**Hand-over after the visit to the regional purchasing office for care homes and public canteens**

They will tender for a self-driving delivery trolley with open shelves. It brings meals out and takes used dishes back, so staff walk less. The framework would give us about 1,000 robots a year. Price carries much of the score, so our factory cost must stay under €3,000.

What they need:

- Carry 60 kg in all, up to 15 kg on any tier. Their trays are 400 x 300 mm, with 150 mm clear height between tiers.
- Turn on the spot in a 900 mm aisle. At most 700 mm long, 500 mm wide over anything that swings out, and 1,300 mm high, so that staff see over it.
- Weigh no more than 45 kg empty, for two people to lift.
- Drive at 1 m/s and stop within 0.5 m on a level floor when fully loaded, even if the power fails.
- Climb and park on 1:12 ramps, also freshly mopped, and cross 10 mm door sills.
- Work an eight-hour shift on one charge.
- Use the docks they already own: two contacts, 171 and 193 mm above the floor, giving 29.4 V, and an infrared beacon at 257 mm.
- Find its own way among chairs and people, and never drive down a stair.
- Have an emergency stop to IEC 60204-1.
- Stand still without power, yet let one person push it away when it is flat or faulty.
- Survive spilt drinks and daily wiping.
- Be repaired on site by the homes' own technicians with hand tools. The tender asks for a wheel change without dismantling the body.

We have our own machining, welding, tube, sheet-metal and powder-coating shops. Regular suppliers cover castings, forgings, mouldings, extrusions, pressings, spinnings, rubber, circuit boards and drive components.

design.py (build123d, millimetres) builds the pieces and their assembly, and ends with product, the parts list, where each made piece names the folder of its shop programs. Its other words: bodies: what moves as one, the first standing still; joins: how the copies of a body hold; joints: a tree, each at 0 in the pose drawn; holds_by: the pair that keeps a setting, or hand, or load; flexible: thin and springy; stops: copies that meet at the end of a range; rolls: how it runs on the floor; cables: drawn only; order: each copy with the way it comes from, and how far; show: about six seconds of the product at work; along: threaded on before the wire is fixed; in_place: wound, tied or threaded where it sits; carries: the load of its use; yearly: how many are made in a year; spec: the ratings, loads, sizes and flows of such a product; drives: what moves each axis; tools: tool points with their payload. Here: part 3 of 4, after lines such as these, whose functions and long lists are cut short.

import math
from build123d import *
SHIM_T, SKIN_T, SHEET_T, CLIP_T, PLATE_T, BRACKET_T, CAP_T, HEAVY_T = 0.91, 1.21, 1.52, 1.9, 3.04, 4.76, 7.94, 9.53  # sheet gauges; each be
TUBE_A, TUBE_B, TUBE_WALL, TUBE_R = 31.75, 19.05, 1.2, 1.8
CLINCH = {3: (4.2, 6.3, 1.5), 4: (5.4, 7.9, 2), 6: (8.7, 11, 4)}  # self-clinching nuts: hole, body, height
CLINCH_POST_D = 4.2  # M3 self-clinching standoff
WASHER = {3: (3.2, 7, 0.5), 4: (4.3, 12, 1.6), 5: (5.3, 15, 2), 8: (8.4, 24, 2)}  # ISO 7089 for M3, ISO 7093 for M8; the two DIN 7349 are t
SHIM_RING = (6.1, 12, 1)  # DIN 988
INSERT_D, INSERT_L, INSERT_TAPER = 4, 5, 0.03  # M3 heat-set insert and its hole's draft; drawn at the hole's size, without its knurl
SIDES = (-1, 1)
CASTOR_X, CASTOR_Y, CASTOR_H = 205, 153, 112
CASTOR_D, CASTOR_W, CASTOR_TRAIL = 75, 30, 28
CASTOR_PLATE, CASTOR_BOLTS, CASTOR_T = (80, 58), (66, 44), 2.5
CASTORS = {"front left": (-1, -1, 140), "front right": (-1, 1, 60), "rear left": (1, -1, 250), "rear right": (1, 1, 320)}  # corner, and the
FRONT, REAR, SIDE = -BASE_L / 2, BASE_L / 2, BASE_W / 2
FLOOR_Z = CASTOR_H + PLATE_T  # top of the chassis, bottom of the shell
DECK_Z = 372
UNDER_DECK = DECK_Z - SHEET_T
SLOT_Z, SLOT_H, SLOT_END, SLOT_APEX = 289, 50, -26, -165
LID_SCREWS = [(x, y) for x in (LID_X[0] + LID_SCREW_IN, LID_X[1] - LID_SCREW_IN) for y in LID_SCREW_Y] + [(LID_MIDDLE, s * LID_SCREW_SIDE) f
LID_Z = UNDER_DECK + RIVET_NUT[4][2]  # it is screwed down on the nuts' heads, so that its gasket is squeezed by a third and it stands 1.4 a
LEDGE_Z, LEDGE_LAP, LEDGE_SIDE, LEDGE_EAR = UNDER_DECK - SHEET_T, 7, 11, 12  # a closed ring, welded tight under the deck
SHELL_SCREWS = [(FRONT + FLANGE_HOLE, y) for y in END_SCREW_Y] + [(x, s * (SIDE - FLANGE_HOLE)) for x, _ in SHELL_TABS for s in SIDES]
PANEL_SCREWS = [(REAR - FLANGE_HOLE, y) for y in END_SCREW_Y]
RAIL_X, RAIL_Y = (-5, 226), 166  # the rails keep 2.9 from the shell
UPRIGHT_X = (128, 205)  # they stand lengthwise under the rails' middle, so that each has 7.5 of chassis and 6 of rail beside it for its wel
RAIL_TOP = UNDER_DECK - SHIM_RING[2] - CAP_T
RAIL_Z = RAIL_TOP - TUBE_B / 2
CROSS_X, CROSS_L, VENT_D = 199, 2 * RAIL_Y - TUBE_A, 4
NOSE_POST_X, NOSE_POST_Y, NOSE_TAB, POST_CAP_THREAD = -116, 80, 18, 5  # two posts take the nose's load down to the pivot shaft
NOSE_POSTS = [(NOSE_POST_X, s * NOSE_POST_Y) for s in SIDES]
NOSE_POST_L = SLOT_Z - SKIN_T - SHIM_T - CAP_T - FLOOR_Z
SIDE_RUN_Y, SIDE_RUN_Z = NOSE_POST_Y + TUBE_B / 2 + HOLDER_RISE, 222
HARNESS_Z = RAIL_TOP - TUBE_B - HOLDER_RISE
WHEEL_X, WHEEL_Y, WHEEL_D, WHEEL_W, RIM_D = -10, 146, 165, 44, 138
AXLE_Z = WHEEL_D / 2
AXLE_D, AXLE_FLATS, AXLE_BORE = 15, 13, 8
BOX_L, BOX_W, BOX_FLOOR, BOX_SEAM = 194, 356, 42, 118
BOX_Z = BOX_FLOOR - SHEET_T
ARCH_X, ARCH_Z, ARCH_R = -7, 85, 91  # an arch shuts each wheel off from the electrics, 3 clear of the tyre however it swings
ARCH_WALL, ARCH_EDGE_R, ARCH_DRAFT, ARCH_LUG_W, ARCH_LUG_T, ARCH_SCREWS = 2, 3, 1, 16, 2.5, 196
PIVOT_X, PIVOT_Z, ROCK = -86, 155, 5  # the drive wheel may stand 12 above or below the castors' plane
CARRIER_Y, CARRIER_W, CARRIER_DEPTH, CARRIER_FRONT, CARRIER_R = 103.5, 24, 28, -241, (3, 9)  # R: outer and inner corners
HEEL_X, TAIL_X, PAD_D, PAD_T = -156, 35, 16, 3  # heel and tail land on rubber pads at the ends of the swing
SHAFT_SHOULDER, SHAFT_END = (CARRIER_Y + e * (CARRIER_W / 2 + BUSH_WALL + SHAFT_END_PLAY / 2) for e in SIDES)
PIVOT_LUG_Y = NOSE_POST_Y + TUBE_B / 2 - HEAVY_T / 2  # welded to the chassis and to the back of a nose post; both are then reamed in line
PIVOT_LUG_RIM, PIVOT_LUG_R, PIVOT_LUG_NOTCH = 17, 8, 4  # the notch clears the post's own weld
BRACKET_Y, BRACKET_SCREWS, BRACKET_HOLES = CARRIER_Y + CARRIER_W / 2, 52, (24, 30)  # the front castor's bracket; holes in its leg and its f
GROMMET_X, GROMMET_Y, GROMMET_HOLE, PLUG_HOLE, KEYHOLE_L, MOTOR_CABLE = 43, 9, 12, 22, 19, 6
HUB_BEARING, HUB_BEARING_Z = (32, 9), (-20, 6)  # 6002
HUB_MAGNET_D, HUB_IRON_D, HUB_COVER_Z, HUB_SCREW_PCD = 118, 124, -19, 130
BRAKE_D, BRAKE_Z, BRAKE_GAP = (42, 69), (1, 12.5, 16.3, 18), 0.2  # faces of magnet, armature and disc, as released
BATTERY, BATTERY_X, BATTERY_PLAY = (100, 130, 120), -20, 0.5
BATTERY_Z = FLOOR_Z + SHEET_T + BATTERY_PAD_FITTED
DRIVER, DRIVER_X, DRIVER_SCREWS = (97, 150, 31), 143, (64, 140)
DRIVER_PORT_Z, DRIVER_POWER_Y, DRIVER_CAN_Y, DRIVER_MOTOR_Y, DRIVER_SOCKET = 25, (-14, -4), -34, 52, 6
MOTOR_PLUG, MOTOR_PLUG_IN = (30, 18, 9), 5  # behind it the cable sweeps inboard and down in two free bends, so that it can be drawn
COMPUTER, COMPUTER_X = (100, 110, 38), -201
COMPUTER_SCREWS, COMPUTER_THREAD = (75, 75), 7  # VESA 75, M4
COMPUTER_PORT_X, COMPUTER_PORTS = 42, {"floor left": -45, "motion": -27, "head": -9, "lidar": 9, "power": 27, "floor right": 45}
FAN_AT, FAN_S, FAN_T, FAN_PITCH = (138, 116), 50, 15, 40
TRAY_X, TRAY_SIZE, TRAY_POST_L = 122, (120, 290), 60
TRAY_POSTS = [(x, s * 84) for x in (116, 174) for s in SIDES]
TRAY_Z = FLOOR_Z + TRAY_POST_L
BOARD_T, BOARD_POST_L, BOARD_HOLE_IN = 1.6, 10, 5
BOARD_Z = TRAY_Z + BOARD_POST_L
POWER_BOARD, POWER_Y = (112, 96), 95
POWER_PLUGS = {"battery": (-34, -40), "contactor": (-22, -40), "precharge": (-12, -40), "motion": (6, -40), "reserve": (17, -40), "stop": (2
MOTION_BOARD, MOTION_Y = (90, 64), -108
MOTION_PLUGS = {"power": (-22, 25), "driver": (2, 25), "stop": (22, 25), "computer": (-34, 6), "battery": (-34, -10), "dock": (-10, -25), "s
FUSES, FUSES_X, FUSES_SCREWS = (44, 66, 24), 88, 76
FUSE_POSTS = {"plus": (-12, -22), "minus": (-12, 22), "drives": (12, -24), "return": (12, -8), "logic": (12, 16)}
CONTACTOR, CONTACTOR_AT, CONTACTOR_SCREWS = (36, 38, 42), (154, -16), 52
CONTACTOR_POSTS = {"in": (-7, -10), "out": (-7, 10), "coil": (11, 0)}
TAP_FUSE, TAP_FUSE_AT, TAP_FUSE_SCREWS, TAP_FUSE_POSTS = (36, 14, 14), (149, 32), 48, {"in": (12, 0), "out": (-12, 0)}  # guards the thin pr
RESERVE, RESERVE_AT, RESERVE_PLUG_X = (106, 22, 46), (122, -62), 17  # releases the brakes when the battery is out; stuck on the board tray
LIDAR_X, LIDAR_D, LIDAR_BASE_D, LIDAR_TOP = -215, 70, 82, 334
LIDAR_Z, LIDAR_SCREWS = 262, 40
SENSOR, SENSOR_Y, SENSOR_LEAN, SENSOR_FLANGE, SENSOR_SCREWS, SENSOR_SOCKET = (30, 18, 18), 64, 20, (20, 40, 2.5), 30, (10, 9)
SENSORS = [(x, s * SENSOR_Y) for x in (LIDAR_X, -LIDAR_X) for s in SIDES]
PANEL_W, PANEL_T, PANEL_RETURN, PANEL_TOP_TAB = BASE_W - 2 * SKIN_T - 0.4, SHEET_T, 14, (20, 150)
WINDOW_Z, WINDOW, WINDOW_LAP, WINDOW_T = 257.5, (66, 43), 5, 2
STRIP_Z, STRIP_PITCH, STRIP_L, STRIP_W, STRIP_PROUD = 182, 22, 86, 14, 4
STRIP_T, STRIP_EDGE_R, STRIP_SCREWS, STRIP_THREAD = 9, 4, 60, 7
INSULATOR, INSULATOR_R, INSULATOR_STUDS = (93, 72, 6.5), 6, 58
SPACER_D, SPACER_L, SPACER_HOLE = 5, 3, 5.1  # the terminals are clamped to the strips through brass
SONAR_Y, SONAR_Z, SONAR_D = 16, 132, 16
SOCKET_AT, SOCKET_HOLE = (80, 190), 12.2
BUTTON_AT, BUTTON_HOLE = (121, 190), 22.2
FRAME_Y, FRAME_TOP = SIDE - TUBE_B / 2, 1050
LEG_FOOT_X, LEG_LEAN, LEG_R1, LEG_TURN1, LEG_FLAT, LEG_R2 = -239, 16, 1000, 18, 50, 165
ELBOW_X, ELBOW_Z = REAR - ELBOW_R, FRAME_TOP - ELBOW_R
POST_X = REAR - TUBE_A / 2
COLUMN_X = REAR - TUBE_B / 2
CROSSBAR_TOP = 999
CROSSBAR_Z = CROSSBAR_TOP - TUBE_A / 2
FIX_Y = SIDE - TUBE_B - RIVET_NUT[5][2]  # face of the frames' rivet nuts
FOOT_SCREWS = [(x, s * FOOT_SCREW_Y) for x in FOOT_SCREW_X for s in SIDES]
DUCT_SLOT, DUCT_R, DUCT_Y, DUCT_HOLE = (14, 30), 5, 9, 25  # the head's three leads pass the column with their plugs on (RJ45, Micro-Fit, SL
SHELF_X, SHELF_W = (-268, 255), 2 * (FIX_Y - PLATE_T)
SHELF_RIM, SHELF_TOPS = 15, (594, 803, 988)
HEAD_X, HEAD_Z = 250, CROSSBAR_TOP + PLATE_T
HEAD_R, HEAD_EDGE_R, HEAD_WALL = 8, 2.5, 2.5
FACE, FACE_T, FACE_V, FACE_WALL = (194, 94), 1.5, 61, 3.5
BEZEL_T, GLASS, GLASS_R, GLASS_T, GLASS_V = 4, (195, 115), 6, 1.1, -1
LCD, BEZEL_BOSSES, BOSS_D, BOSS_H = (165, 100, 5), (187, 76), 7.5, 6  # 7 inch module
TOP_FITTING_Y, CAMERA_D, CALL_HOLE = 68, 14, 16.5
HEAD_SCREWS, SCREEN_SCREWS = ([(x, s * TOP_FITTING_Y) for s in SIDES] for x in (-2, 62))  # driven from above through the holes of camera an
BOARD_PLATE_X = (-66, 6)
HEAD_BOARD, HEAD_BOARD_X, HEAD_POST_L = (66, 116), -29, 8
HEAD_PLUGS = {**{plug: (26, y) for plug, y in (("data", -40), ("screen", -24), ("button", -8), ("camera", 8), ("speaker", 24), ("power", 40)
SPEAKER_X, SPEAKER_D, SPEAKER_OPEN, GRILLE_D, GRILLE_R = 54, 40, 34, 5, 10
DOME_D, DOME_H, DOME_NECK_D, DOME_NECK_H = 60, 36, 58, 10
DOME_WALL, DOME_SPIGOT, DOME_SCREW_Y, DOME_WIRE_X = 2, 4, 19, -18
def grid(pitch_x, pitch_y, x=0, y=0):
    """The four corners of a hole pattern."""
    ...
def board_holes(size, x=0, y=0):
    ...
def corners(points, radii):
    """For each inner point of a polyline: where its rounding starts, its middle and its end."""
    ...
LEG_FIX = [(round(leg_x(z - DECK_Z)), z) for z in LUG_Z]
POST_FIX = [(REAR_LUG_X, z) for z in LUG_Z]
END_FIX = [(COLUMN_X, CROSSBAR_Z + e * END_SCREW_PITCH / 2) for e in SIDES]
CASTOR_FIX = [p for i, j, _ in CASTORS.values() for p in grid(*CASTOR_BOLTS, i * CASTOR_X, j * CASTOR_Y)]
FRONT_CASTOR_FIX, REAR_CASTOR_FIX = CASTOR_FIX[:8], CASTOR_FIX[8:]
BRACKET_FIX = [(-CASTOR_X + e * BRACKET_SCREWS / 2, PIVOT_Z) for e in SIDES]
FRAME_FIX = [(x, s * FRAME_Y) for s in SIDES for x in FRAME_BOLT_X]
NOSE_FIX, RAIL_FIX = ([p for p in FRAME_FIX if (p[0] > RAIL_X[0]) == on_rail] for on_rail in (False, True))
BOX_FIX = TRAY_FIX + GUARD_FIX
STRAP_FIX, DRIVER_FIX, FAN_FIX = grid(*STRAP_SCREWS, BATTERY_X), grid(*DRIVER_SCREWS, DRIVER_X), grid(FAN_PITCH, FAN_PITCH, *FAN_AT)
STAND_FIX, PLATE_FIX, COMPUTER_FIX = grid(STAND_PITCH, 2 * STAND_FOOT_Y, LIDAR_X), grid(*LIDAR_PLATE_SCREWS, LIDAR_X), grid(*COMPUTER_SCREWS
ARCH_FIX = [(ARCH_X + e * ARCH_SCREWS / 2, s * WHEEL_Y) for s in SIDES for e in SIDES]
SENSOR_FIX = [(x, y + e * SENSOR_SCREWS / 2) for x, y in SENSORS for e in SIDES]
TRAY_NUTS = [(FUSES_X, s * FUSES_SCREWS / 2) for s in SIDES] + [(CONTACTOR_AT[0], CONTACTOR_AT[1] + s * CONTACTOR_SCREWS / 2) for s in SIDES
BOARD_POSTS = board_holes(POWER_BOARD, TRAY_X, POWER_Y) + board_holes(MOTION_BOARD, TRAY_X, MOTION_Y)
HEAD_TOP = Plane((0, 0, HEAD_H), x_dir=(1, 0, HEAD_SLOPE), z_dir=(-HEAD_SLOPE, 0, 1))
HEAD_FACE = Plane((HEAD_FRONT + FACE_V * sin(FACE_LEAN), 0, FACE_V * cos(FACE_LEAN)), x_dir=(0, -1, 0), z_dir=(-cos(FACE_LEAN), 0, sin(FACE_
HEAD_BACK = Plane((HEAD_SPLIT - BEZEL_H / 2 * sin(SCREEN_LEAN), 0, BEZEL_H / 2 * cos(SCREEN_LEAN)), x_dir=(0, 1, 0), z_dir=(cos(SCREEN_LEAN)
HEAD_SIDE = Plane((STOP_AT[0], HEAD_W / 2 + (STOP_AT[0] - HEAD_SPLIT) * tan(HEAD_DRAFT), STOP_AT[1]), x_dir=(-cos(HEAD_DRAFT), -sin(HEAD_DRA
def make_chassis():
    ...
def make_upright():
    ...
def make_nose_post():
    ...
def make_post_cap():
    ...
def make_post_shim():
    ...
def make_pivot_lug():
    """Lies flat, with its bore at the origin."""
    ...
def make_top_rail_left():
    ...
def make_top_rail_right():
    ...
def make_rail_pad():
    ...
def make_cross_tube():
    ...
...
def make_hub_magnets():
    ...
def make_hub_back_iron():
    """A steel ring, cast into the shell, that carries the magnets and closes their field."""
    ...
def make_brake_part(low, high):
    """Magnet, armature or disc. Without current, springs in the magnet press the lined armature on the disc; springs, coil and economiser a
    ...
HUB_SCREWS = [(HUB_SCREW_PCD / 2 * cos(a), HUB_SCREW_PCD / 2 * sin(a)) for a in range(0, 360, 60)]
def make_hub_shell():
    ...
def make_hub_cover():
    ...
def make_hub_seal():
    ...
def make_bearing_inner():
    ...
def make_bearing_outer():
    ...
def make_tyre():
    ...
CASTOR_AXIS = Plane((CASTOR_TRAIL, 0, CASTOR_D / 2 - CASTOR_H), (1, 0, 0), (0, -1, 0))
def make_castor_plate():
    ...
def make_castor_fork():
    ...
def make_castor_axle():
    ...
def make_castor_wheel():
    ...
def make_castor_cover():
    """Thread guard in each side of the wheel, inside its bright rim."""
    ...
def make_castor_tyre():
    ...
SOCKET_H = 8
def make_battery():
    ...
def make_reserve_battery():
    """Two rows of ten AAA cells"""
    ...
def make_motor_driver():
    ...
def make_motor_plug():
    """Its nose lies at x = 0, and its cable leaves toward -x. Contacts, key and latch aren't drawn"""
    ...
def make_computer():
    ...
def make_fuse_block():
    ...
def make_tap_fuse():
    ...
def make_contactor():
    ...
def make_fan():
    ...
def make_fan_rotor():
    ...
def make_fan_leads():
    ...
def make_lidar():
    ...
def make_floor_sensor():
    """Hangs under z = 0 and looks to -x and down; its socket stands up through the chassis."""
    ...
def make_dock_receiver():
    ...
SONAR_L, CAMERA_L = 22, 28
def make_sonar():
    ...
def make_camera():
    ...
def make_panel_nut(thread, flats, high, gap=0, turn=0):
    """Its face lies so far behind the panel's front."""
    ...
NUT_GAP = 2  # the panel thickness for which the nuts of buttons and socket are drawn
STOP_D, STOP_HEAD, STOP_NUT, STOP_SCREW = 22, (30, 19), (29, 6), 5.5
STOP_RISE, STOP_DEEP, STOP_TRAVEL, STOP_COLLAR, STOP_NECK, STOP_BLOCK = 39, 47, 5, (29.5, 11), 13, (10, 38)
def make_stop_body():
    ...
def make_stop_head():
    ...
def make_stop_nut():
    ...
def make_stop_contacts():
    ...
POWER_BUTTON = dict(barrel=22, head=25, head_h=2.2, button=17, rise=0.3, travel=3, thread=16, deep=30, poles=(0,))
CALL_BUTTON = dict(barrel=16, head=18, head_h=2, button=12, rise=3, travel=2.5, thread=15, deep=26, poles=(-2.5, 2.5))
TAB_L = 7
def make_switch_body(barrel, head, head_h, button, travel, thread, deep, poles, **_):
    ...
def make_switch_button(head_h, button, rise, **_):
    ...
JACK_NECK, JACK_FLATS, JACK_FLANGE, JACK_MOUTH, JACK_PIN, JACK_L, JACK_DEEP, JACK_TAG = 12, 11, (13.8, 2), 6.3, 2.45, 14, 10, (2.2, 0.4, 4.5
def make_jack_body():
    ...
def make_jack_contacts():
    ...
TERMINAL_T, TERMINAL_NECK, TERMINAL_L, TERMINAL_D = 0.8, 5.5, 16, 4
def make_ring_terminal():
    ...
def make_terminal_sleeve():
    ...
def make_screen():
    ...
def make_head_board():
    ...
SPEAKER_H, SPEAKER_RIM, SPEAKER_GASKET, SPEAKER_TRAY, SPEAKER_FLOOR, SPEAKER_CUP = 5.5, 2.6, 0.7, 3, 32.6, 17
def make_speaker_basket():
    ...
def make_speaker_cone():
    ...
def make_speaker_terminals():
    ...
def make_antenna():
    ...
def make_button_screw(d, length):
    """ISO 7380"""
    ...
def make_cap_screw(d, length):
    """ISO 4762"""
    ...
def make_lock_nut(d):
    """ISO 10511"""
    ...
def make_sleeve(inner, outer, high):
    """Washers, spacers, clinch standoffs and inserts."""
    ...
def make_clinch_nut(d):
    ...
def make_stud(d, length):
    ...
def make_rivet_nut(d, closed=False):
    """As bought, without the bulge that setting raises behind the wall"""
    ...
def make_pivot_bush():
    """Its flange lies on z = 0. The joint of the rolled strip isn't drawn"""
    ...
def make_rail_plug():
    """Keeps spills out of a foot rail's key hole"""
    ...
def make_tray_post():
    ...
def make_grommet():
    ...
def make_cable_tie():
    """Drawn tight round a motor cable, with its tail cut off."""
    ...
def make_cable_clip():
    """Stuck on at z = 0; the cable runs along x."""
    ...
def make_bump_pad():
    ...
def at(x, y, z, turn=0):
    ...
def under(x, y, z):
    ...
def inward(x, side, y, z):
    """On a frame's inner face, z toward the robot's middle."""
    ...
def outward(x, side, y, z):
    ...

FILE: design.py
def on_pivot(y):
    return Location((PIVOT_X, y, PIVOT_Z), (90, 0, 0))


def beside_shelf(level):
    return [Location((0, s * (SHELF_W + PLATE_T) / 2 + PLATE_T / 2, SHELF_TOPS[level] - SHELF_RIM), (90, 0, 0)) for s in SIDES]


def hub(side):
    return Plane((WHEEL_X, side * WHEEL_Y, AXLE_Z), (-side, 0, 0), (0, side, 0)).location


PANEL = Plane((REAR, 0, 0), (0, 1, 0), (1, 0, 0)).location
HEAD = at(HEAD_X, 0, HEAD_Z)
TOP, BACK = HEAD * HEAD_TOP.location, HEAD * HEAD_BACK.location
STOP, JACK, BUTTON = HEAD * HEAD_SIDE.location, PANEL * at(*SOCKET_AT, 0), PANEL * at(*BUTTON_AT, 0)
CALL, FAN = TOP * at(0, -TOP_FITTING_Y, 0), at(*FAN_AT, FLOOR_Z, 90)
SWIVELS = [at(i * CASTOR_X, j * CASTOR_Y, CASTOR_H, turn) for i, j, turn in CASTORS.values()]
STRIP_FIX = [(s * STRIP_SCREWS / 2, z) for s in SIDES[::-1] for _, z in STRIPS]
INSULATOR_Z = -PANEL_T - INSULATOR[2]
HEAD_FLOOR = HEAD_WALL + SHEET_T
SPEAKER = HEAD * under(SPEAKER_X, 0, HEAD_FLOOR)
TERMINALS = [PANEL * under(*p, INSULATOR_Z - 0.5) for p in STRIP_FIX[:2]]
CAP_Z = AXLE_Z - AXLE_FLATS / 2 - HEAVY_T
TRAY_TOP = TRAY_Z + CLIP_T
MOTOR_PLUG_X = DRIVER_X - DRIVER[0] / 2 - DRIVER_SOCKET + MOTOR_PLUG_IN

if __name__ == "__main__":
    m3x6, m3x8, m4x8, m4x10, m4x12, m5x12, m5x16, m8x16, m8x20 = (make_button_screw(*size) for size in ((3, 6), (3, 8), (4, 8), (4, 10), (4, 12), (5, 12), (5, 16), (8, 16), (8, 20)))
    clinch3, clinch4, clinch6 = (make_clinch_nut(d) for d in CLINCH)
    nut4, nut5, nut6 = (make_lock_nut(d) for d in (4, 5, 6))
    rivet5 = make_rivet_nut(5)
    post8, post10 = (make_sleeve(3, CLINCH_POST_D, n) for n in (HEAD_POST_L, BOARD_POST_L))
    insert = make_sleeve(3, INSERT_D, -INSERT_L)
    washer3, washer4, washer5, washer8 = (make_sleeve(*size) for size in WASHER.values())

    def each(piece, places):
        return [place * piece for place in places]

    assembly = Compound(children=[
        at(0, 0, CASTOR_H) * make_chassis(),  # Chassis-1
        *each(make_upright(), [at(x, s * RAIL_Y, FLOOR_Z) for s in SIDES for x in UPRIGHT_X]),  # Upright
        at(0, -RAIL_Y, RAIL_Z) * make_top_rail_left(),  # Top rail left-1
        at(0, RAIL_Y, RAIL_Z) * make_top_rail_right(),  # Top rail right-1
        at(CROSS_X, 0, RAIL_Z) * make_cross_tube(),  # Cross tube-1
        *each(make_nose_post(), [at(*p, FLOOR_Z) for p in NOSE_POSTS]),  # Nose post
        *each(make_post_cap(), [at(*p, FLOOR_Z + NOSE_POST_L) for p in NOSE_POSTS]),  # Post cap
        *each(make_cable_clip(), [inward(NOSE_POST_X, -s, -NOSE_POST_Y - TUBE_B / 2, SIDE_RUN_Z) for s in SIDES] + [under(CROSS_X, s * DUCT_Y, RAIL_TOP - TUBE_B) for s in SIDES]),  # Cable clip
        *each(make_rail_pad(), [at(*p, RAIL_TOP) for p in RAIL_FIX]),  # Rail pad
        *each(make_sleeve(*SHIM_RING), [at(*p, RAIL_TOP + CAP_T) for p in RAIL_FIX]),  # Rail shim
        *each(make_post_shim(), [at(*p, FLOOR_Z + NOSE_POST_L + CAP_T) for p in NOSE_POSTS]),  # Post shim
        *each(make_grommet(), [at(GROMMET_X, s * GROMMET_Y, FLOOR_Z) for s in SIDES]),  # Grommet
        *each(make_cable_tie(), [at(GROMMET_X, s * GROMMET_Y, FLOOR_Z + 2, 90) for s in SIDES]),  # Cable tie
        *each(make_stud(6, 16), [under(*p, CASTOR_H + BRACKET_T) for p in FRONT_CASTOR_FIX] + [under(*p, FLOOR_Z) for p in REAR_CASTOR_FIX]),  # Castor stud
        *each(nut6, [under(*p, CASTOR_H - CASTOR_T) for p in CASTOR_FIX]),  # Castor nut
        *each(make_castor_plate(), [at(*place.position) for place in SWIVELS]),  # Castor plate
        *each(make_castor_fork(), SWIVELS),  # Castor fork
        *each(make_castor_axle(), [place * CASTOR_AXIS.location for place in SWIVELS]),  # Castor axle
        *each(make_castor_wheel(), [place * CASTOR_AXIS.location for place in SWIVELS]),  # Castor wheel
        *each(make_castor_tyre(), [place * CASTOR_AXIS.location for place in SWIVELS]),  # Castor tyre
        *each(make_castor_cover(), [place * CASTOR_AXIS.location * side for place in SWIVELS for side in (at(0, 0, 0), under(0, 0, 0))]),  # Castor wheel cover
        *each(make_pivot_lug(), [on_pivot(s * PIVOT_LUG_Y + HEAVY_T / 2) for s in SIDES]),  # Pivot lug
        on_pivot(0) * make_pivot_shaft(),  # Pivot shaft-1
        *each(make_cap_screw(5, 16), [at(PIVOT_X, s * PIVOT_LUG_Y, PIVOT_Z + PIVOT_LUG_RIM) for s in SIDES]),  # Shaft screw
        *each(make_bump_pad(), [under(x, s * CARRIER_Y, FLOOR_Z) for s in SIDES for x in (HEEL_X, TAIL_X)]),  # Bump pad
        *each(make_wheel_carrier(), [on_pivot(s * CARRIER_Y) for s in SIDES]),  # Wheel carrier
        *each(make_pivot_bush(), [face(PIVOT_X, s, CARRIER_Y + e * CARRIER_W / 2, PIVOT_Z) for s in SIDES for e, face in zip(SIDES, (inward, outward))]),  # Pivot bush
        *each(washer8, [outward(PIVOT_X, s, SHAFT_END, PIVOT_Z) for s in SIDES]),  # Pivot washer
        *each(m8x16, [outward(PIVOT_X, s, SHAFT_END + WASHER[8][2], PIVOT_Z) for s in SIDES]),  # Pivot screw
        *each(make_castor_bracket(), [at(-CASTOR_X, s * CASTOR_Y, CASTOR_H, turn) for s, turn in zip(SIDES, (180, 0))]),  # Castor bracket
        *each(m8x20, [outward(x, s, BRACKET_Y + BRACKET_T, z) for s in SIDES for x, z in BRACKET_FIX]),  # Bracket screw
        *each(make_axle_cap(), [at(WHEEL_X, s * CARRIER_Y, CAP_Z) for s in SIDES]),  # Axle cap
        *each(make_cap_screw(6, 25), [under(x, s * CARRIER_Y, CAP_Z) for s in SIDES for x in CAP_SCREW_X]),  # Axle cap screw
        *each(make_hub_axle(), map(hub, SIDES)),  # Hub axle
        *each(make_hub_stator(), map(hub, SIDES)),  # Hub stator
        *each(make_hub_winding(), map(hub, SIDES)),  # Hub winding
        *each(make_hub_encoder(), map(hub, SIDES)),  # Hub encoder
        *each(make_hub_encoder_ring(), map(hub, SIDES)),  # Hub encoder ring
        *each(make_hub_magnets(), map(hub, SIDES)),  # Hub magnets
        *each(make_hub_back_iron(), map(hub, SIDES)),  # Hub back iron
        *each(make_brake_part(*BRAKE_Z[:2]), map(hub, SIDES)),  # Hub brake magnet
        *each(make_brake_part(*BRAKE_Z[1:3]), map(hub, SIDES)),  # Hub brake armature
        *each(make_brake_part(BRAKE_Z[2] + BRAKE_GAP, BRAKE_Z[3]), map(hub, SIDES)),  # Hub brake disc
        *each(make_hub_shell(), map(hub, SIDES)),  # Hub rotor
        *each(make_hub_cover(), map(hub, SIDES)),  # Hub cover
        *each(make_hub_seal(), map(hub, SIDES)),  # Hub seal
        *each(make_tyre(), map(hub, SIDES)),  # Tyre
        *each(make_bearing_inner(), [hub(s) * at(0, 0, z) for s in SIDES for z in HUB_BEARING_Z]),  # Hub bearing inner ring
        *each(make_bearing_outer(), [hub(s) * at(0, 0, z) for s in SIDES for z in HUB_BEARING_Z]),  # Hub bearing outer ring

        *each(m4x10, [hub(s) * under(*p, HUB_COVER_Z - 3) for s in SIDES for p in HUB_SCREWS]),  # Hub cover screw
        at(WHEEL_X, 0, BOX_Z) * make_drive_tray(),  # Drive tray-1
        *each(make_wheel_guard(), [at(WHEEL_X, 0, BOX_Z, turn) for turn in (180, 0)]),  # Wheel guard
        *each(make_stud(5, 12), [under(*p, FLOOR_Z) for p in BOX_FIX]),  # Drive box stud
        *each(nut5, [under(*p, CASTOR_H - SHEET_T) for p in BOX_FIX]),  # Drive box nut
        *each(make_wheel_arch(), [at(ARCH_X, s * WHEEL_Y, FLOOR_Z) for s in SIDES]),  # Wheel arch
        *each(nut4, [at(*p, FLOOR_Z + ARCH_LUG_T) for p in ARCH_FIX]),  # Arch nut
        *each(make_floor_sensor(), [at(*p, CASTOR_H, 180 * (p[0] > 0)) for p in SENSORS]),  # Floor sensor
        *each(nut4, [under(*p, CASTOR_H - SENSOR_FLANGE[2]) for p in SENSOR_FIX]),  # Floor sensor nut
        at(BATTERY_X, 0, FLOOR_Z) * make_battery_tray(),  # Battery tray-1
        at(BATTERY_X, 0, FLOOR_Z + SHEET_T) * make_battery_pad(),  # Battery pad-1
        at(BATTERY_X, 0, BATTERY_Z) * make_battery(),  # Battery-1
        at(BATTERY_X, 0, FLOOR_Z + SHEET_T) * make_battery_strap(),  # Battery strap-1
        *each(make_stud(4, 12), [at(*p, CASTOR_H) for p in STRAP_FIX + DRIVER_FIX + STAND_FIX + ARCH_FIX] + [under(*p, FLOOR_Z) for p in SENSOR_FIX]),  # Chassis stud
        *each(nut4, [at(*p, FLOOR_Z + 2 * SHEET_T) for p in STRAP_FIX]),  # Strap nut
        at(DRIVER_X, 0, FLOOR_Z) * make_motor_driver(),  # Motor driver-1
        *each(make_motor_plug(), [at(MOTOR_PLUG_X, s * DRIVER_MOTOR_Y, FLOOR_Z + DRIVER_PORT_Z) for s in SIDES]),  # Motor plug
        at(COMPUTER_X, 0, FLOOR_Z) * make_computer(),  # Computer-1
        *each(nut4, [at(*p, FLOOR_Z + 3) for p in DRIVER_FIX]),  # Driver nut
        *each(m4x8, [under(*p, CASTOR_H) for p in COMPUTER_FIX]),  # Computer screw
        FAN * make_fan(),  # Fan-1
        FAN * make_fan_rotor(),  # Fan rotor-1
        FAN * make_fan_leads(),  # Fan leads-1
        *each(make_stud(4, 25), [at(*p, CASTOR_H) for p in FAN_FIX]),  # Fan stud
        *each(nut4, [at(*p, FLOOR_Z + FAN_T) for p in FAN_FIX]),  # Fan nut
        *each(make_lidar_stand(), [at(LIDAR_X, 0, FLOOR_Z, turn) for turn in (180, 0)]),  # Lidar stand
        *each(nut4, [at(*p, FLOOR_Z + CLIP_T) for p in STAND_FIX]),  # Stand foot nut
        *each(clinch4, [at(*p, LIDAR_Z + CLIP_T) for p in sorted(PLATE_FIX, key=lambda p: p[1])]),  # Stand top nut
        at(LIDAR_X, 0, LIDAR_Z - CLIP_T) * make_lidar_plate(),  # Lidar plate-1
        *each(m4x8, [under(*p, LIDAR_Z - CLIP_T) for p in PLATE_FIX]),  # Lidar plate screw
        at(LIDAR_X, 0, LIDAR_Z) * make_lidar(),  # Lidar-1
        *each(m3x6, [under(*p, LIDAR_Z - CLIP_T) for p in grid(LIDAR_SCREWS, LIDAR_SCREWS, LIDAR_X)]),  # Lidar screw
        *each(make_tray_post(), [at(*p, FLOOR_Z) for p in TRAY_POSTS]),  # Tray post
        at(0, 0, TRAY_Z) * make_board_tray(),  # Board tray-1
        *each(m4x10, [under(*p, CASTOR_H) for p in TRAY_POSTS] + [at(*p, TRAY_TOP) for p in TRAY_POSTS]),  # Tray screw
        *each(clinch4, [under(*p, TRAY_Z) for p in TRAY_NUTS]),  # Tray nut
        *each(post10, [at(*p, TRAY_Z) for p in BOARD_POSTS]),  # Board standoff
        at(TRAY_X, POWER_Y, BOARD_Z) * make_power_board(),  # Power board-1
        at(TRAY_X, MOTION_Y, BOARD_Z) * make_motion_board(),  # Motion board-1
        *each(m3x6, [at(*p, BOARD_Z + BOARD_T) for p in BOARD_POSTS]),  # Board screw
        at(FUSES_X, 0, TRAY_TOP) * make_fuse_block(),  # Fuse block-1
        at(*CONTACTOR_AT, TRAY_TOP) * make_contactor(),  # Contactor-1
        at(*TAP_FUSE_AT, TRAY_TOP) * make_tap_fuse(),  # Precharge fuse-1
        at(*RESERVE_AT, TRAY_TOP) * make_reserve_battery(),  # Reserve battery-1
        *each(m4x8, [at(*p, TRAY_TOP + 3) for p in TRAY_NUTS]),  # Switchgear screw
        at(0, 0, FLOOR_Z) * make_shell(),  # Shell-1
        at(0, 0, SLOT_Z + SLOT_H) * make_nose_band(),  # Nose band-1
        at(0, 0, SLOT_Z - SKIN_T) * make_slot_floor(),  # Slot floor-1
        under(LIDAR_X, 0, SLOT_Z - SKIN_T) * make_lidar_seal(),  # Lidar seal-1
        at(0, 0, SLOT_Z) * make_slot_wall(),  # Slot wall-1
        at(0, 0, SLOT_Z + SLOT_H) * make_slot_ceiling(),  # Slot ceiling-1
        at(0, 0, UNDER_DECK) * make_deck(),  # Deck-1
        at(0, 0, LEDGE_Z) * make_lid_ledge(),  # Lid ledge-1
        *each(make_rivet_nut(4, closed=True), [at(*p, UNDER_DECK) for p in LID_SCREWS]),  # Ledge nut
        at(0, 0, UNDER_DECK) * make_lid_gasket(),  # Lid gasket-1
        *each(clinch6, [under(*p, UNDER_DECK) for p in NOSE_FIX]),  # Deck nut
        *each(clinch4, [at(*p, FLOOR_Z + SKIN_T) for p in SHELL_SCREWS]),  # Shell nut
        *each(washer4, [under(*p, CASTOR_H) for p in SHELL_SCREWS + PANEL_SCREWS]),  # Shell washer
        *each(m4x10, [under(*p, CASTOR_H - WASHER[4][2]) for p in SHELL_SCREWS + PANEL_SCREWS]),  # Shell screw
        *each(washer5, [at(*p, SLOT_Z) for p in NOSE_POSTS]),  # Nose washer
        *each(m5x12, [at(*p, SLOT_Z + WASHER[5][2]) for p in NOSE_POSTS]),  # Nose screw
        at(0, 0, LID_Z) * make_lid(),  # Lid-1
        *each(m4x12, [at(*p, LID_Z + CLIP_T) for p in LID_SCREWS]),  # Lid screw
        PANEL * make_rear_panel(),  # Rear panel-1
        *each(clinch4, [at(*p, FLOOR_Z + PANEL_T) for p in PANEL_SCREWS]),  # Panel bottom nut
        *each(clinch3, [under(*p, UNDER_DECK - PANEL_T) for p in FOOT_SCREWS]),  # Panel top nut
        STOP * make_stop_body(),  # Stop button body-1
        STOP * make_stop_head(),  # Stop button head-1
        STOP * at(0, 0, NUT_GAP - HEAD_WALL) * make_stop_nut(),  # Stop button nut-1
        STOP * make_stop_contacts(),  # Stop button contacts-1
        PANEL * at(0, STRIP_Z, INSULATOR_Z) * make_strip_insulator(),  # Strip insulator-1
        *each(make_charge_strip(), [PANEL * at(*p, STRIP_PROUD - STRIP_T) for p in STRIPS]),  # Charge strip
        *each(make_sleeve(3.2, SPACER_D, SPACER_L), [PANEL * at(*p, INSULATOR_Z) for p in STRIP_FIX]),  # Strip spacer
        *each(washer3, [PANEL * under(*p, INSULATOR_Z) for p in STRIP_FIX]),  # Strip washer
        *each(make_ring_terminal(), TERMINALS),  # Ring terminal
        *each(make_terminal_sleeve(), TERMINALS),  # Terminal sleeve
        *each(m3x8, [PANEL * under(*p, INSULATOR_Z - 0.5 - TERMINAL_T * (p[0] > 0)) for p in STRIP_FIX]),  # Strip screw
        *each(make_stud(4, 16), [PANEL * under(*p, 0) for p in INSULATOR_FIX]),  # Insulator stud
        *each(nut4, [PANEL * under(*p, INSULATOR_Z) for p in INSULATOR_FIX]),  # Insulator nut
        PANEL * under(0, WINDOW_Z, -PANEL_T) * make_dock_window(),  # Dock window-1
        *each(post10, [PANEL * under(*p, 0) for p in RECEIVER_FIX]),  # Receiver standoff
        PANEL * at(0, WINDOW_Z, -BOARD_POST_L) * make_dock_receiver(),  # Dock receiver-1
        *each(m3x6, [PANEL * under(*p, -BOARD_POST_L - BOARD_T) for p in RECEIVER_FIX]),  # Receiver screw
        *each(make_sonar(), [PANEL * at(*p, 0) for p in SONARS]),  # Ultrasonic sensor
        *each(make_panel_nut(SONAR_D, 19, 3), [PANEL * at(*p, -PANEL_T) for p in SONARS]),  # Ultrasonic sensor nut
        JACK * make_jack_body(),  # Charge socket-1
        JACK * make_jack_contacts(),  # Charge socket contacts-1
        JACK * at(0, 0, NUT_GAP - PANEL_T) * make_panel_nut(JACK_NECK, 14, 4.3, NUT_GAP, 30),  # Charge socket nut-1
        BUTTON * make_switch_body(**POWER_BUTTON),  # Power button body-1
        BUTTON * make_switch_button(**POWER_BUTTON),  # Power button-1
        BUTTON * at(0, 0, NUT_GAP - PANEL_T) * make_panel_nut(22, 25, 3, NUT_GAP),  # Power button nut-1
        at(0, -FRAME_Y, DECK_Z) * make_front_leg_left(),  # Front leg left-1
        at(0, FRAME_Y, DECK_Z) * make_front_leg_right(),  # Front leg right-1
        *each(make_leg_shoe(), [Location((LEG_FOOT_X, s * FRAME_Y, DECK_Z), (0, LEG_LEAN, 0)) for s in SIDES]),  # Leg shoe
        at(POST_X, -FRAME_Y, DECK_Z) * make_rear_post_left(),  # Rear post left-1
        at(POST_X, FRAME_Y, DECK_Z) * make_rear_post_right(),  # Rear post right-1
        *each(make_frame_elbow(), [Location((ELBOW_X, s * FRAME_Y, ELBOW_Z), (90, 0, 0)) for s in SIDES]),  # Frame elbow
        *each(make_foot_rail(), [at(0, s * FRAME_Y, DECK_Z + TUBE_A / 2) for s in SIDES]),  # Foot rail
        *each(make_cap_screw(6, 20), [at(*p, DECK_Z + TUBE_WALL) for p in FRAME_FIX]),  # Frame screw
        *each(make_rail_plug(), [at(*p, DECK_Z + TUBE_A) for p in FRAME_FIX]),  # Rail plug
        *each(rivet5, [inward(x, s, SIDE - TUBE_B, z) for s in SIDES for x, z in LEG_FIX + POST_FIX + END_FIX]),  # Frame rivet nut
        at(COLUMN_X, 0, DECK_Z) * make_column_foot(),  # Column foot-1
        at(COLUMN_X, 0, DECK_Z + PLATE_T) * make_column(),  # Column-1
        at(COLUMN_X, 0, CROSSBAR_Z) * make_crossbar(),  # Crossbar-1
        *each(make_end_plate(), [inward(COLUMN_X, s, FIX_Y, CROSSBAR_Z) for s in SIDES]),  # End plate
        at(HEAD_X, 0, CROSSBAR_TOP) * make_head_plate(),  # Head plate-1
        *each(m3x8, [at(*p, DECK_Z + PLATE_T) for p in FOOT_SCREWS]),  # Column screw
        *each(make_cap_screw(5, 16), [inward(x, s, FIX_Y - PLATE_T, z) for s in SIDES for x, z in END_FIX]),  # Crossbar screw
        *each(make_shelf(), [at(0, 0, top - SHELF_RIM) for top in SHELF_TOPS]),  # Shelf
        *each(make_lower_bearer(), beside_shelf(0)),  # Lower bearer
        *each(make_middle_bearer(), beside_shelf(1)),  # Middle bearer
        *each(make_top_bearer(), beside_shelf(2)),  # Top bearer
        *each(m5x16, [inward(x, s, FIX_Y - PLATE_T, z) for s in SIDES for x, z in LEG_FIX + POST_FIX]),  # Shelf screw
        HEAD * make_head_housing(),  # Head housing-1
        HEAD * HEAD_FACE.offset(-FACE_T).location * make_face_panel(),  # Face panel-1
        TOP * make_dome_base(),  # Dome base-1
        TOP * at(0, 0, DOME_NECK_H) * make_dome_cap(),  # Dome cap-1
        *each(insert, [TOP * at(0, s * DOME_SCREW_Y, BOSS_H) for s in SIDES]),  # Dome insert
        *each(m3x8, [TOP * under(0, s * DOME_SCREW_Y, -HEAD_WALL) for s in SIDES]),  # Dome screw
        TOP * at(0, 0, DOME_WALL) * make_antenna(),  # Antenna-1
        TOP * at(0, TOP_FITTING_Y, 0) * make_camera(),  # Ceiling camera-1
        TOP * at(0, TOP_FITTING_Y, -HEAD_WALL) * make_panel_nut(CAMERA_D, 17, 3),  # Ceiling camera nut-1
        CALL * make_switch_body(**CALL_BUTTON),  # Call button body-1
        CALL * make_switch_button(**CALL_BUTTON),  # Call button-1
        CALL * at(0, 0, NUT_GAP - HEAD_WALL) * make_panel_nut(16, 18, 3, NUT_GAP),  # Call button nut-1
        BACK * make_screen_bezel(),  # Screen bezel-1
        BACK * at(0, GLASS_V, BEZEL_T - GLASS_T) * make_screen(),  # Touch screen-1
        *each(insert, [BACK * under(*p, -BOSS_H) for p in BEZEL_FIX]),  # Bezel insert
        *each(m3x6, [BACK * under(*p, -BOSS_H - SHEET_T) for p in BEZEL_FIX]),  # Bezel screw
        HEAD * make_head_bracket(),  # Head bracket-1
        HEAD * at(0, 0, HEAD_WALL) * make_board_plate(),  # Board plate-1
        *each(clinch4, [HEAD * under(*p, -PLATE_T) for p in HEAD_SCREWS] + [HEAD * at(*p, HEAD_FLOOR) for p in SCREEN_SCREWS]),  # Head nut
        *each(m4x10, [HEAD * at(*p, HEAD_FLOOR) for p in HEAD_SCREWS] + [HEAD * under(*p, -PLATE_T) for p in SCREEN_SCREWS]),  # Head screw
        *each(post8, [HEAD * at(*p, HEAD_WALL) for p in board_holes(HEAD_BOARD, HEAD_BOARD_X)]),  # Head standoff
        HEAD * at(HEAD_BOARD_X, 0, HEAD_WALL + HEAD_POST_L) * make_head_board(),  # Head board-1
        *each(m3x6, [HEAD * at(*p, HEAD_WALL + HEAD_POST_L + BOARD_T) for p in board_holes(HEAD_BOARD, HEAD_BOARD_X)]),  # Head board screw
        SPEAKER * make_speaker_basket(),  # Speaker-1
        SPEAKER * make_speaker_cone(),  # Speaker cone-1
        SPEAKER * make_sleeve(SPEAKER_D - 2 * SPEAKER_RIM, SPEAKER_D, -SPEAKER_GASKET),  # Speaker gasket-1
        SPEAKER * make_speaker_terminals(),  # Speaker terminals-1
    ])


# ================================================================ the product
def n(name, first=1, last=None):
    """Copies of a piece: one, or from first to last."""
    return [f"{name}-{k}" for k in range(first, (last or first) + 1)]


def tapped(d, pitch, start, end, male=False, x=0, y=0):
    return {"male": male, "d": d, "pitch": pitch, "from": [x, y, start], "to": [x, y, end]}


def unit(name, material, finish, grams, *threads):
    return {"bought": name, "material": material, "finish": finish, "grams": grams, **({"threads": list(threads)} if threads else {})}


def put(copies, way=None, travel=None):
    return {"put": copies, **({"from": list(way), "travel": travel} if way else {})}


def group(name, steps, way, travel):
    return [{"group": name, "steps": steps}, put(["@" + name], way, travel)]


def spot(place, x=0, y=0, z=0):
    """A point of a placed piece."""
    return tuple((place * Location((x, y, z))).position)


def lead(d, colour, *points, moving=None):
    """A cable along straight runs, bent at 3.4 diameters. moving: the body that carries its last bend and its end."""
    line = [Vector(p) for p in points]
    ways = [(b - a).normalized() for a, b in zip(line, line[1:])]
    marks = [(line[0], ways[0])]
    for (start, _, end), before, after in zip(corners(line, [3.4 * d] * len(line)), ways, ways[1:]):
        marks += [(start, before), (end, after)]
    marks.append((line[-1], ways[-1]))
    through = [[moving if moving and k >= len(marks) - 3 else "frame", [round(v, 2) for v in p], [round(v, 3) for v in w]] for k, (p, w) in enumerate(marks)]
    return {"d": d, "finish": colour + " plastic", "through": through}


def arch(a, z, *onward):
    """Up from a socket, level over the places given, and down to the last."""
    return [a, (*a[:2], z), *[(*p[:2], z) for p in onward], onward[-1]]


def on_power(plug, dx=0, dy=0):
    return (TRAY_X + POWER_PLUGS[plug][0] + dx, POWER_Y + POWER_PLUGS[plug][1] + dy, BOARD_Z + BOARD_T)


def on_motion(plug, dx=0):
    return (TRAY_X + MOTION_PLUGS[plug][0] + dx, MOTION_Y + MOTION_PLUGS[plug][1], BOARD_Z + BOARD_T)


def on_fuses(post):
    return (FUSES_X + FUSE_POSTS[post][0], FUSE_POSTS[post][1], TRAY_TOP + FUSES[2] + SOCKET_H - 1)


def on_contactor(post, dy=0):
    return (CONTACTOR_AT[0] + CONTACTOR_POSTS[post][0], CONTACTOR_AT[1] + CONTACTOR_POSTS[post][1] + dy, TRAY_TOP + CONTACTOR[2] + SOCKET_H - 1)


def on_tap_fuse(post):
    return (TAP_FUSE_AT[0] + TAP_FUSE_POSTS[post][0], TAP_FUSE_AT[1], TRAY_TOP + TAP_FUSE[2] + SOCKET_H - 1)


def on_call_button(pole, e):
    return spot(CALL, e * CALL_BUTTON["barrel"] / 4, CALL_BUTTON["poles"][pole], -CALL_BUTTON["deep"] - TAB_L)


def on_battery(socket, dy=0):
    return (BATTERY_X + socket[0], socket[1] + dy, BATTERY_Z + BATTERY[2] + SOCKET_H - 1)


def on_computer(port):
    return (COMPUTER_X + COMPUTER_PORT_X, COMPUTER_PORTS[port], FLOOR_Z + COMPUTER[2] - 1)


def on_head(plug, dy=0):
    return spot(HEAD, HEAD_BOARD_X + HEAD_PLUGS[plug][0], HEAD_PLUGS[plug][1] + dy, HEAD_WALL + HEAD_POST_L + BOARD_T + SOCKET_H - 1)


def to_driver(a, z, y):
    """Over the board tray and down into a socket at the driver's rear, with 18 left straight for its plug."""
    port = (DRIVER_X + DRIVER[0] / 2 + DRIVER_SOCKET, y, FLOOR_Z + DRIVER_PORT_Z)
    return arch(a, z, (port[0] + 32, *port[1:])) + [port]


def from_panel(a, x, z, plug):
    """Along x from a fitting, then up and over to a board."""
    return [a] + arch((x, *a[1:]), z, plug)


def to_computer(a, side, port):
    """Forward between wheel and battery, through the clip on a nose post."""
    end = on_computer(port)
    return arch(a, SIDE_RUN_Z, (WHEEL_X + BOX_L / 4, side * SIDE_RUN_Y), (end[0], side * SIDE_RUN_Y), end)


def up_column(y, plug):
    """Through a clip under the cross tube and up the column."""
    return [(CROSS_X - 40, y, HARNESS_Z)] + arch((COLUMN_X, y, HARNESS_Z), HEAD_Z + 42, plug)


def service_loop(a, plug, rise):
    """Forward over the head's board and back to its socket: slack for drawing the screen out."""
    x = HEAD_X + BOARD_PLATE_X[0] + 10
    return [(*a[:2], HEAD_Z + rise + 18), (x, plug[1], HEAD_Z + rise + 18), (x, plug[1], HEAD_Z + rise), (*plug[:2], HEAD_Z + rise), plug]


def motor_leads(hand):
    """The motor's cable, and the brake's two cores, which leave it at the plug and go on to the power board."""
    _, side = HANDS[hand]
    x, y, z = MOTOR_PLUG_X - MOTOR_PLUG[0], side * DRIVER_MOTOR_Y, FLOOR_Z + DRIVER_PORT_Z
    down, tail, high = (GROMMET_X, side * GROMMET_Y), (x - 11, y + side * MOTOR_CABLE), BOARD_Z + 27 - 3 * side
    return [
        lead(MOTOR_CABLE, "black", (x, y, z), (GROMMET_X, y, z), (*down, z), (*down, AXLE_Z), (WHEEL_X, side * 12, AXLE_Z), spot(hub(side), z=-2), moving=f"{hand} carrier"),
        lead(3, "grey", (x, tail[1], z), *arch((*tail, z), high, *[(tail[0], POWER_Y - 25)] * (side < 0), on_power(f"brake {hand}"))),
    ]


def release_lead(e):
    """From the power board, between the two leads in the column, to the call button's second pole."""
    start, end, low = on_power("release", 1.25 * e), on_call_button(0, e), HARNESS_Z - 8
    return lead(1.5, "yellow", start, (*start[:2], low), (CROSS_X - 20 + 1.25 * e, e, low), *arch((COLUMN_X, e, low), HEAD_Z + 60 + e, end))


def stop_lead(e, plug):
    """From a board up the column, and from below into the block of one opening contact."""
    x, y, low = COLUMN_X + 3 * e, 4.1, HARNESS_Z - 20 - 4 * e
    end = spot(STOP, -e * STOP_BLOCK[0] / 2, 2 - STOP_BLOCK[1] / 2, 8 - STOP_DEEP)
    return lead(3, "yellow", plug, (*plug[:2], low), (CROSS_X - 14, y, low), *arch((x, y, low), HEAD_Z + 49, end))


SCREEN_LEAD = [spot(BACK, HEAD_PLUGS["screen"][1], GLASS_V + 10, BEZEL_T - GLASS_T - LCD[2] - z) for z in (3, 20)]
LIFT_OUT = DECK_Z - FLOOR_Z + 10
UPWARD, DOWNWARD, FORWARD, REARWARD, LEFT, RIGHT = (0, 0, 1), (0, 0, -1), (-1, 0, 0), (1, 0, 0), (0, -1, 0), (0, 1, 0)
WHITE, BLACK, ZINC = "white paint", "black paint", "zinc steel"
SHEET_STEEL, STEEL, ALUMINIUM = "steel DC01", "mild steel S235", "aluminium 6061-T6"
HUB = "hub motor, 6.5 inch, brushless, 24 V 150 W, 4 N m rated, 12 N m peak, with N35SH magnets, Hall sensors, encoder and power-off brake 5 N m with economiser"
CASTOR = "swivel castor 75 x 30, polyurethane, plate 80 x 58, 60 kg"
STOP_BUTTON = "emergency stop button 22 mm, 30 mm head, twist release, 2 NC"
BLOWER = "axial fan 50 x 50 x 15, 12 V, 21 m3/h"
SONAR = "ultrasonic range sensor M16, 5 V"
CAMERA = "infrared ceiling camera M14, USB, 5 V 1 W"
POWER_SWITCH = "panel push button 22 mm, latching, flush, 5 A"
CALL_SWITCH = "panel push button 16 mm, momentary, raised, two poles, 3 A"
BARREL_SOCKET = "DC barrel socket, panel 5.5 x 2.5, M12, 36 V 5 A"
TERMINAL = "crimp ring terminal M3, blue, 1.5-2.5 mm2"
LOUDSPEAKER = "small loudspeaker 40 x 5.5, 8 ohm, 1 W"
HANDS = {"left": (1, -1), "right": (2, 1)}  # copy and side


def fixed_hub(k):
    return [f"{name}-{k}" for name in ("Hub axle", "Hub stator", "Hub winding", "Hub encoder", "Hub brake magnet", "Hub brake armature")] + n("Hub bearing inner ring", 2 * k - 1, 2 * k)


def on_carrier(k):
    return [copy for count, names in ((1, ("Wheel carrier", "Axle cap", "Castor bracket", "Castor plate")), (2, ("Pivot bush", "Axle cap screw", "Bracket screw")), (4, ("Castor stud", "Castor nut"))) for name in names for copy in n(name, count * (k - 1) + 1, count * k)]


def turning_hub(k):
    return [f"{name}-{k}" for name in ("Hub rotor", "Hub magnets", "Hub back iron", "Hub cover", "Hub seal", "Hub encoder ring", "Hub brake disc", "Tyre")] + n("Hub bearing outer ring", 2 * k - 1, 2 * k) + n("Hub cover screw", 6 * k - 5, 6 * k)


def castors_rolled(way):
    return {f"{corner} castor wheel": round(math.degrees(2 * way / CASTOR_D)) for corner in CASTORS}


def joined(copies, to, how):
    return [[copy, to, how] for copy in copies]


def side_frame(hand, way=None, travel=None):
    k, s = HANDS[hand]
    return group(f"{hand} frame", [
        put(n(f"Front leg {hand}")),
        put(n("Leg shoe", k), DOWNWARD, 15),
        put(n("Frame elbow", k), REARWARD, 15),
        put(n(f"Rear post {hand}"), DOWNWARD, 15),
        put(n("Foot rail", k), (0, s, 0), 30),
        put(n("Frame rivet nut", 8 * k - 7, 8 * k), (0, -s, 0), 20),
    ], way, travel)


SHELVES, BEARERS = ("Shelf-1", "Shelf-2", "Shelf-3"), ("Lower bearer", "Middle bearer", "Top bearer")
SHELF_KG = 15
STUDS_DOWN = n("Castor stud", 9, 16) + n("Drive box stud", 1, 12) + n("Chassis stud", 17, 24)
STUDS_UP = n("Chassis stud", 1, 16) + n("Fan stud", 1, 4)
# The screws are bought with a locking patch, which their names leave out
STANDARD = {
    "ISO7380 M3x6": ("Lidar screw", "Board screw", "Receiver screw", "Bezel screw", "Head board screw"),
    "ISO7380 M3x8": ("Strip screw", "Column screw", "Dome screw"),
    "ISO7380 M4x8": ("Computer screw", "Lidar plate screw", "Switchgear screw"),
    "ISO7380 M4x10": ("Tray screw", "Head screw", "Shell screw"),
    "ISO7380 M5x12": ("Nose screw",),
    "ISO7380 M5x16": ("Shelf screw",),
    "ISO4762 M5x16": ("Shaft screw", "Crossbar screw"),  # the latter lie close beside the crossbar: their deep sockets take a ball-ended driver held at a slant
    "ISO4762 M6x20": ("Frame screw",),
    "ISO4762 M6x25": ("Axle cap screw",),
    "ISO7380 M8x16": ("Pivot screw",),
    "ISO7380 M8x20": ("Bracket screw",),
    "ISO10511 M4": ("Insulator nut", "Strap nut", "Driver nut", "Fan nut", "Stand foot nut", "Arch nut", "Floor sensor nut"),
    "ISO10511 M5": ("Drive box nut",),
    "ISO10511 M6": ("Castor nut",),
    "ISO7089 M3": ("Strip washer",),
    "CLINCH M3": ("Panel top nut",),
    "CLINCH M4": ("Tray nut", "Shell nut", "Panel bottom nut", "Stand top nut", "Head nut"),
    "CLINCH M6": ("Deck nut",),
    "STUD M4x12": ("Chassis stud",),
    "STUD M4x25": ("Fan stud",),
    "STUD M5x12": ("Drive box stud",),
    "STUD M6x16": ("Castor stud",),
    "STANDOFF M3x8": ("Head standoff",),
    "STANDOFF M3x10": ("Board standoff", "Receiver standoff"),
    "INSERT M3x5": ("Dome insert", "Bezel insert"),
    "FOOT 16x3": ("Bump pad",),
}
MADE = {
    (STEEL, BLACK): ("Chassis", "Upright", "Top rail left", "Top rail right", "Cross tube", "Nose post", "Post cap", "Rail pad", "Pivot lug", "Castor bracket"),
    (SHEET_STEEL, BLACK): ("Drive tray", "Wheel guard"),
    ("structural steel S355", ZINC): ("Axle cap",),
    ("stainless steel 304", "stainless steel"): ("Pivot shaft",),
    ("galvanised steel DX51D", ZINC): ("Post shim",),
    ("acetal (POM)", "black plastic"): ("Strip insulator",),
    ("rubber EPDM", "black rubber"): ("Lidar seal",),
    ("foam", "black rubber"): ("Battery pad", "Lid gasket"),
    (ALUMINIUM, "aluminium"): ("Wheel carrier",),
    ("aluminium 5052-H32", "aluminium"): ("Battery tray", "Battery strap", "Lidar stand", "Lidar plate", "Board tray", "Head bracket", "Board plate"),
    ("aluminium 5052-H32", WHITE): ("Shelf", "Lid", *BEARERS),
    (SHEET_STEEL, WHITE): ("Shell", "Nose band", "Slot floor", "Slot wall", "Slot ceiling", "Deck", "Lid ledge", "Rear panel"),
    (STEEL, WHITE): ("Front leg left", "Front leg right", "Leg shoe", "Rear post left", "Rear post right", "Foot rail", "Column", "Column foot", "Crossbar", "End plate", "Head plate"),
    ("cast steel", WHITE): ("Frame elbow",),
    ("brass C360", "brass"): ("Charge strip",),
    ("acrylic", "#1c1c22 plastic"): ("Dock window",),
    ("acrylic", "#dbe7f0 plastic"): ("Face panel",),
    ("ABS", "white plastic"): ("Head housing", "Screen bezel", "Dome base", "Dome cap"),
    ("ABS", "black plastic"): ("Wheel arch",),
    ("FR4", "green plastic"): ("Power board", "Motion board"),
}

product = {
    "name": "Open-shelf delivery robot",
    "yearly": 1000,

    "pieces": {
        **{name: {"folder": name.lower().replace(" ", "_"), "material": material, "finish": finish} for (material, finish), names in MADE.items() for name in names},
        **{name: {"bought": size, "finish": ZINC} if name.endswith("screw") else {"bought": size} for size, names in STANDARD.items() for name in names},
        "Lid screw": {"bought": "ISO7380 M4x12", "finish": WHITE},
        "Insulator stud": {"bought": "STUD M4x16", "finish": WHITE},
        "Shell washer": unit("heavy washer DIN 7349 M4, 12 x 1.6, zinc steel", "mild steel", ZINC, 1.24),
        "Nose washer": unit("heavy washer DIN 7349 M5, 15 x 2, zinc steel", "mild steel", ZINC, 2.43),
        "Pivot washer": unit("large or penny washer ISO7093 M8, 24 x 2, zinc steel", "mild steel", ZINC, 6.23),
        "Rail shim": unit("shim ring 6 x 12 x 1, steel, DIN 988", "steel", "steel", 0.67),
        "Frame rivet nut": unit("blind rivet nut M5, flat head, sheet 0.5-3, steel", "steel", ZINC, 2, tapped(5, 0.8, -6.5, -12)),
        "Ledge nut": unit("blind rivet nut M4, flat head, closed end, sheet 0.5-3, steel", "steel", ZINC, 1.9, tapped(4, 0.7, -4.5, -11.5)),
        "Pivot bush": unit("flanged composite bush 16 x 18 x 12, flange 24", "mild steel strip with sintered bronze and PTFE lining", "tin", 6.29),
        "Rail plug": {**unit("rubber blanking plug for an 11 mm hole", "rubber", "white rubber", 0.4), "flexible": True},
        "Strip spacer": unit("round spacer M3 x 3, plain, outside 5, tinned brass", "brass", "tin", 0.3),
        "Cable tie": unit("cable tie 3.6 x 100, nylon", "PA6", "black plastic", 0.2),
        "Tray post": unit("hexagon standoff M4 x 60, female-female, 7 across flats, brass", "brass", "brass", 20, tapped(4, 0.7, 0, 10), tapped(4, 0.7, TRAY_POST_L, TRAY_POST_L - 10)),
        "Grommet": {**unit("rubber grommet for a 12 mm hole, 12 x 8, 3 mm panel", "rubber", "black rubber", 1), "flexible": True},
        "Cable clip": unit("self-adhesive cable clip, 4 to 5 mm, nylon", "PA6", "white plastic", 0.6),
        "Castor plate": unit(CASTOR, "steel", BLACK, 110),
        "Castor fork": unit(CASTOR, "steel", BLACK, 130),
        "Castor axle": unit(CASTOR, "steel", ZINC, 25),
        "Castor wheel": unit(CASTOR, "PA6", "light grey plastic", 55),
        "Castor tyre": unit(CASTOR, "polyurethane", "#18181a plastic", 75),
        "Castor wheel cover": unit(CASTOR, "PA6", "black plastic", 2),
        "Hub axle": unit(HUB, "steel", "steel", 110),
        "Hub stator": unit(HUB, "electrical steel", "steel", 800),
        "Hub winding": unit(HUB, "copper", "copper", 380),
        "Hub encoder": unit(HUB, "FR4", "green plastic", 8),
        "Hub encoder ring": unit(HUB, "ferrite", "dark grey plastic", 12),
        "Hub magnets": unit(HUB, "neodymium", "nickel", 167),
        "Hub back iron": unit(HUB, "mild steel", "steel", 215),
        "Hub brake magnet": unit(HUB, "steel", "blackened steel", 210),
        "Hub brake armature": unit(HUB, "steel", "steel", 65),
        "Hub brake disc": unit(HUB, "steel", "steel", 28),
        "Hub rotor": unit(HUB, "aluminium", "aluminium", 465),
        "Hub cover": unit(HUB, "aluminium", "aluminium", 130),
        "Hub seal": unit(HUB, "rubber NBR", "black rubber", 2),
        "Tyre": unit(HUB, "rubber", "black rubber", 300),
        "Hub bearing inner ring": unit(HUB, "steel", "steel", 9),
        "Hub bearing outer ring": unit(HUB, "steel", "steel", 21),
        "Hub cover screw": unit(HUB, "steel", ZINC, 1.4),
        "Battery": unit("lithium-ion pack 7S, 25.9 V 20 Ah, 30 A, with protection board and thermistor", "lithium-ion cells", "#2456a8 plastic", 2900),
        "Motor driver": unit("two-channel servo driver for hub motors, 24 V, 15 A rated and 30 A peak a channel, CAN", "aluminium", BLACK, 430),
        "Motor plug": unit("keyed latching plug, 3 x 20 A and 8 signal contacts", "PA6", "black plastic", 9),
        "Computer": unit("fanless navigation computer, 12 V 15 W", "aluminium", "dark grey paint", 450, *[tapped(4, 0.7, 0, COMPUTER_THREAD, x=x, y=y) for x, y in grid(*COMPUTER_SCREWS)]),
        "Fan": unit(BLOWER, "PBT", "black plastic", 18.6),
        "Fan rotor": unit(BLOWER, "PBT", "dark grey plastic", 12.8),
        "Fan leads": unit(BLOWER, "copper wire in pvc", "red plastic", 0.2),
        "Lidar": unit("2D lidar, 360 degrees, 25 m, 5 V 2.5 W", "PC", "#141418 plastic", 190, *[tapped(3, 0.5, 0, 7, x=x, y=y) for x, y in grid(LIDAR_SCREWS, LIDAR_SCREWS)]),
        "Floor sensor": unit("time-of-flight sensor, 8 x 8 zones, 45 degrees, 4 m, USB, 5 V 0.3 W", "ABS", "black plastic", 14),
        "Fuse block": unit("blade fuse block with return bar, 32 V, fuses 30 A and 10 A", "PA6", "black plastic", 80),
        "Contactor": unit("DC contactor 50 A, coil 24 V 1.8 W", "PA6", "black plastic", 110),
        "Precharge fuse": unit("mini blade fuse holder with screw terminals, 32 V, fuse 2 A", "PA6", "black plastic", 14),
        "Reserve battery": unit("nickel-metal hydride pack 24 V 0.8 Ah, 20 cells AAA, low self-discharge", "nickel-metal hydride cells", "green plastic", 270),
        "Stop button body": unit(STOP_BUTTON, "PA6", "black plastic", 12, tapped(STOP_D, 1.5, -0.5, -STOP_NECK, True)),
        "Stop button head": unit(STOP_BUTTON, "PA6", "#d01c1c plastic", 10),
        "Stop button nut": unit(STOP_BUTTON, "PA6", "black plastic", 2, tapped(STOP_D, 1.5, -NUT_GAP, -NUT_GAP - STOP_NUT[1])),
        "Stop button contacts": unit(STOP_BUTTON, "PA6", "dark grey plastic", 26),
        "Ring terminal": unit(TERMINAL, "copper", "tin", 0.6),
        "Terminal sleeve": unit(TERMINAL, "PVC", "blue plastic", 0.1),
        "Dock receiver": unit("infrared dock receiver board, three channels, 5 V", "FR4", "green plastic", 12),
        "Ultrasonic sensor": unit(SONAR, "ABS", "light grey plastic", 9, tapped(SONAR_D, 1, 0, -SONAR_L, True)),
        "Ultrasonic sensor nut": unit(SONAR, "ABS", "light grey plastic", 0.5, tapped(SONAR_D, 1, 0, -3)),
        "Charge socket": unit(BARREL_SOCKET, "PA6", "black plastic", 2, tapped(JACK_NECK, 1, 0, -JACK_L, True)),
        "Charge socket contacts": unit(BARREL_SOCKET, "brass", "nickel", 0.5),
        "Charge socket nut": unit(BARREL_SOCKET, "brass", "nickel", 2, tapped(JACK_NECK, 1, -NUT_GAP, -NUT_GAP - 4.3)),
        "Power button body": unit(POWER_SWITCH, "stainless steel 304", "stainless steel", 29, tapped(22, 1, 0, -POWER_BUTTON["thread"], True)),
        "Power button": unit(POWER_SWITCH, "stainless steel 304", "stainless steel", 4.8),
        "Power button nut": unit(POWER_SWITCH, "brass", "nickel", 5, tapped(22, 1, -NUT_GAP, -NUT_GAP - 3)),
        "Call button body": unit(CALL_SWITCH, "stainless steel 304", "blackened steel", 14, tapped(16, 1, 0, -CALL_BUTTON["thread"], True)),
        "Call button": unit(CALL_SWITCH, "stainless steel 304", "blackened steel", 2.3),
        "Call button nut": unit(CALL_SWITCH, "brass", "nickel", 2.4, tapped(16, 1, -NUT_GAP, -NUT_GAP - 3)),
        "Ceiling camera": unit(CAMERA, "aluminium", "black plastic", 12, tapped(CAMERA_D, 1, 0, -CAMERA_L, True)),
        "Ceiling camera nut": unit(CAMERA, "brass", "nickel", 2, tapped(CAMERA_D, 1, 0, -3)),
        "Antenna": unit("Wi-Fi stub antenna, 2.4 and 5 GHz, adhesive base", "ABS", "black plastic", 5),
        "Touch screen": unit("7 inch touch screen, module 165 x 100, with cover glass, 12 V 3 W", "glass", "#101218 plastic", 210),
        "Head board": unit("Android display board with Wi-Fi and audio amplifier, 12 V 6 W", "FR4", "green plastic", 60),
        "Speaker": unit(LOUDSPEAKER, "steel", ZINC, 10.3),
        "Speaker cone": {**unit(LOUDSPEAKER, "polyester film", "black plastic", 0.3), "flexible": True},
        "Speaker gasket": unit(LOUDSPEAKER, "grey board", "grey", 0.2),
        "Speaker terminals": unit(LOUDSPEAKER, "FR4", "green plastic", 0.1),
    },
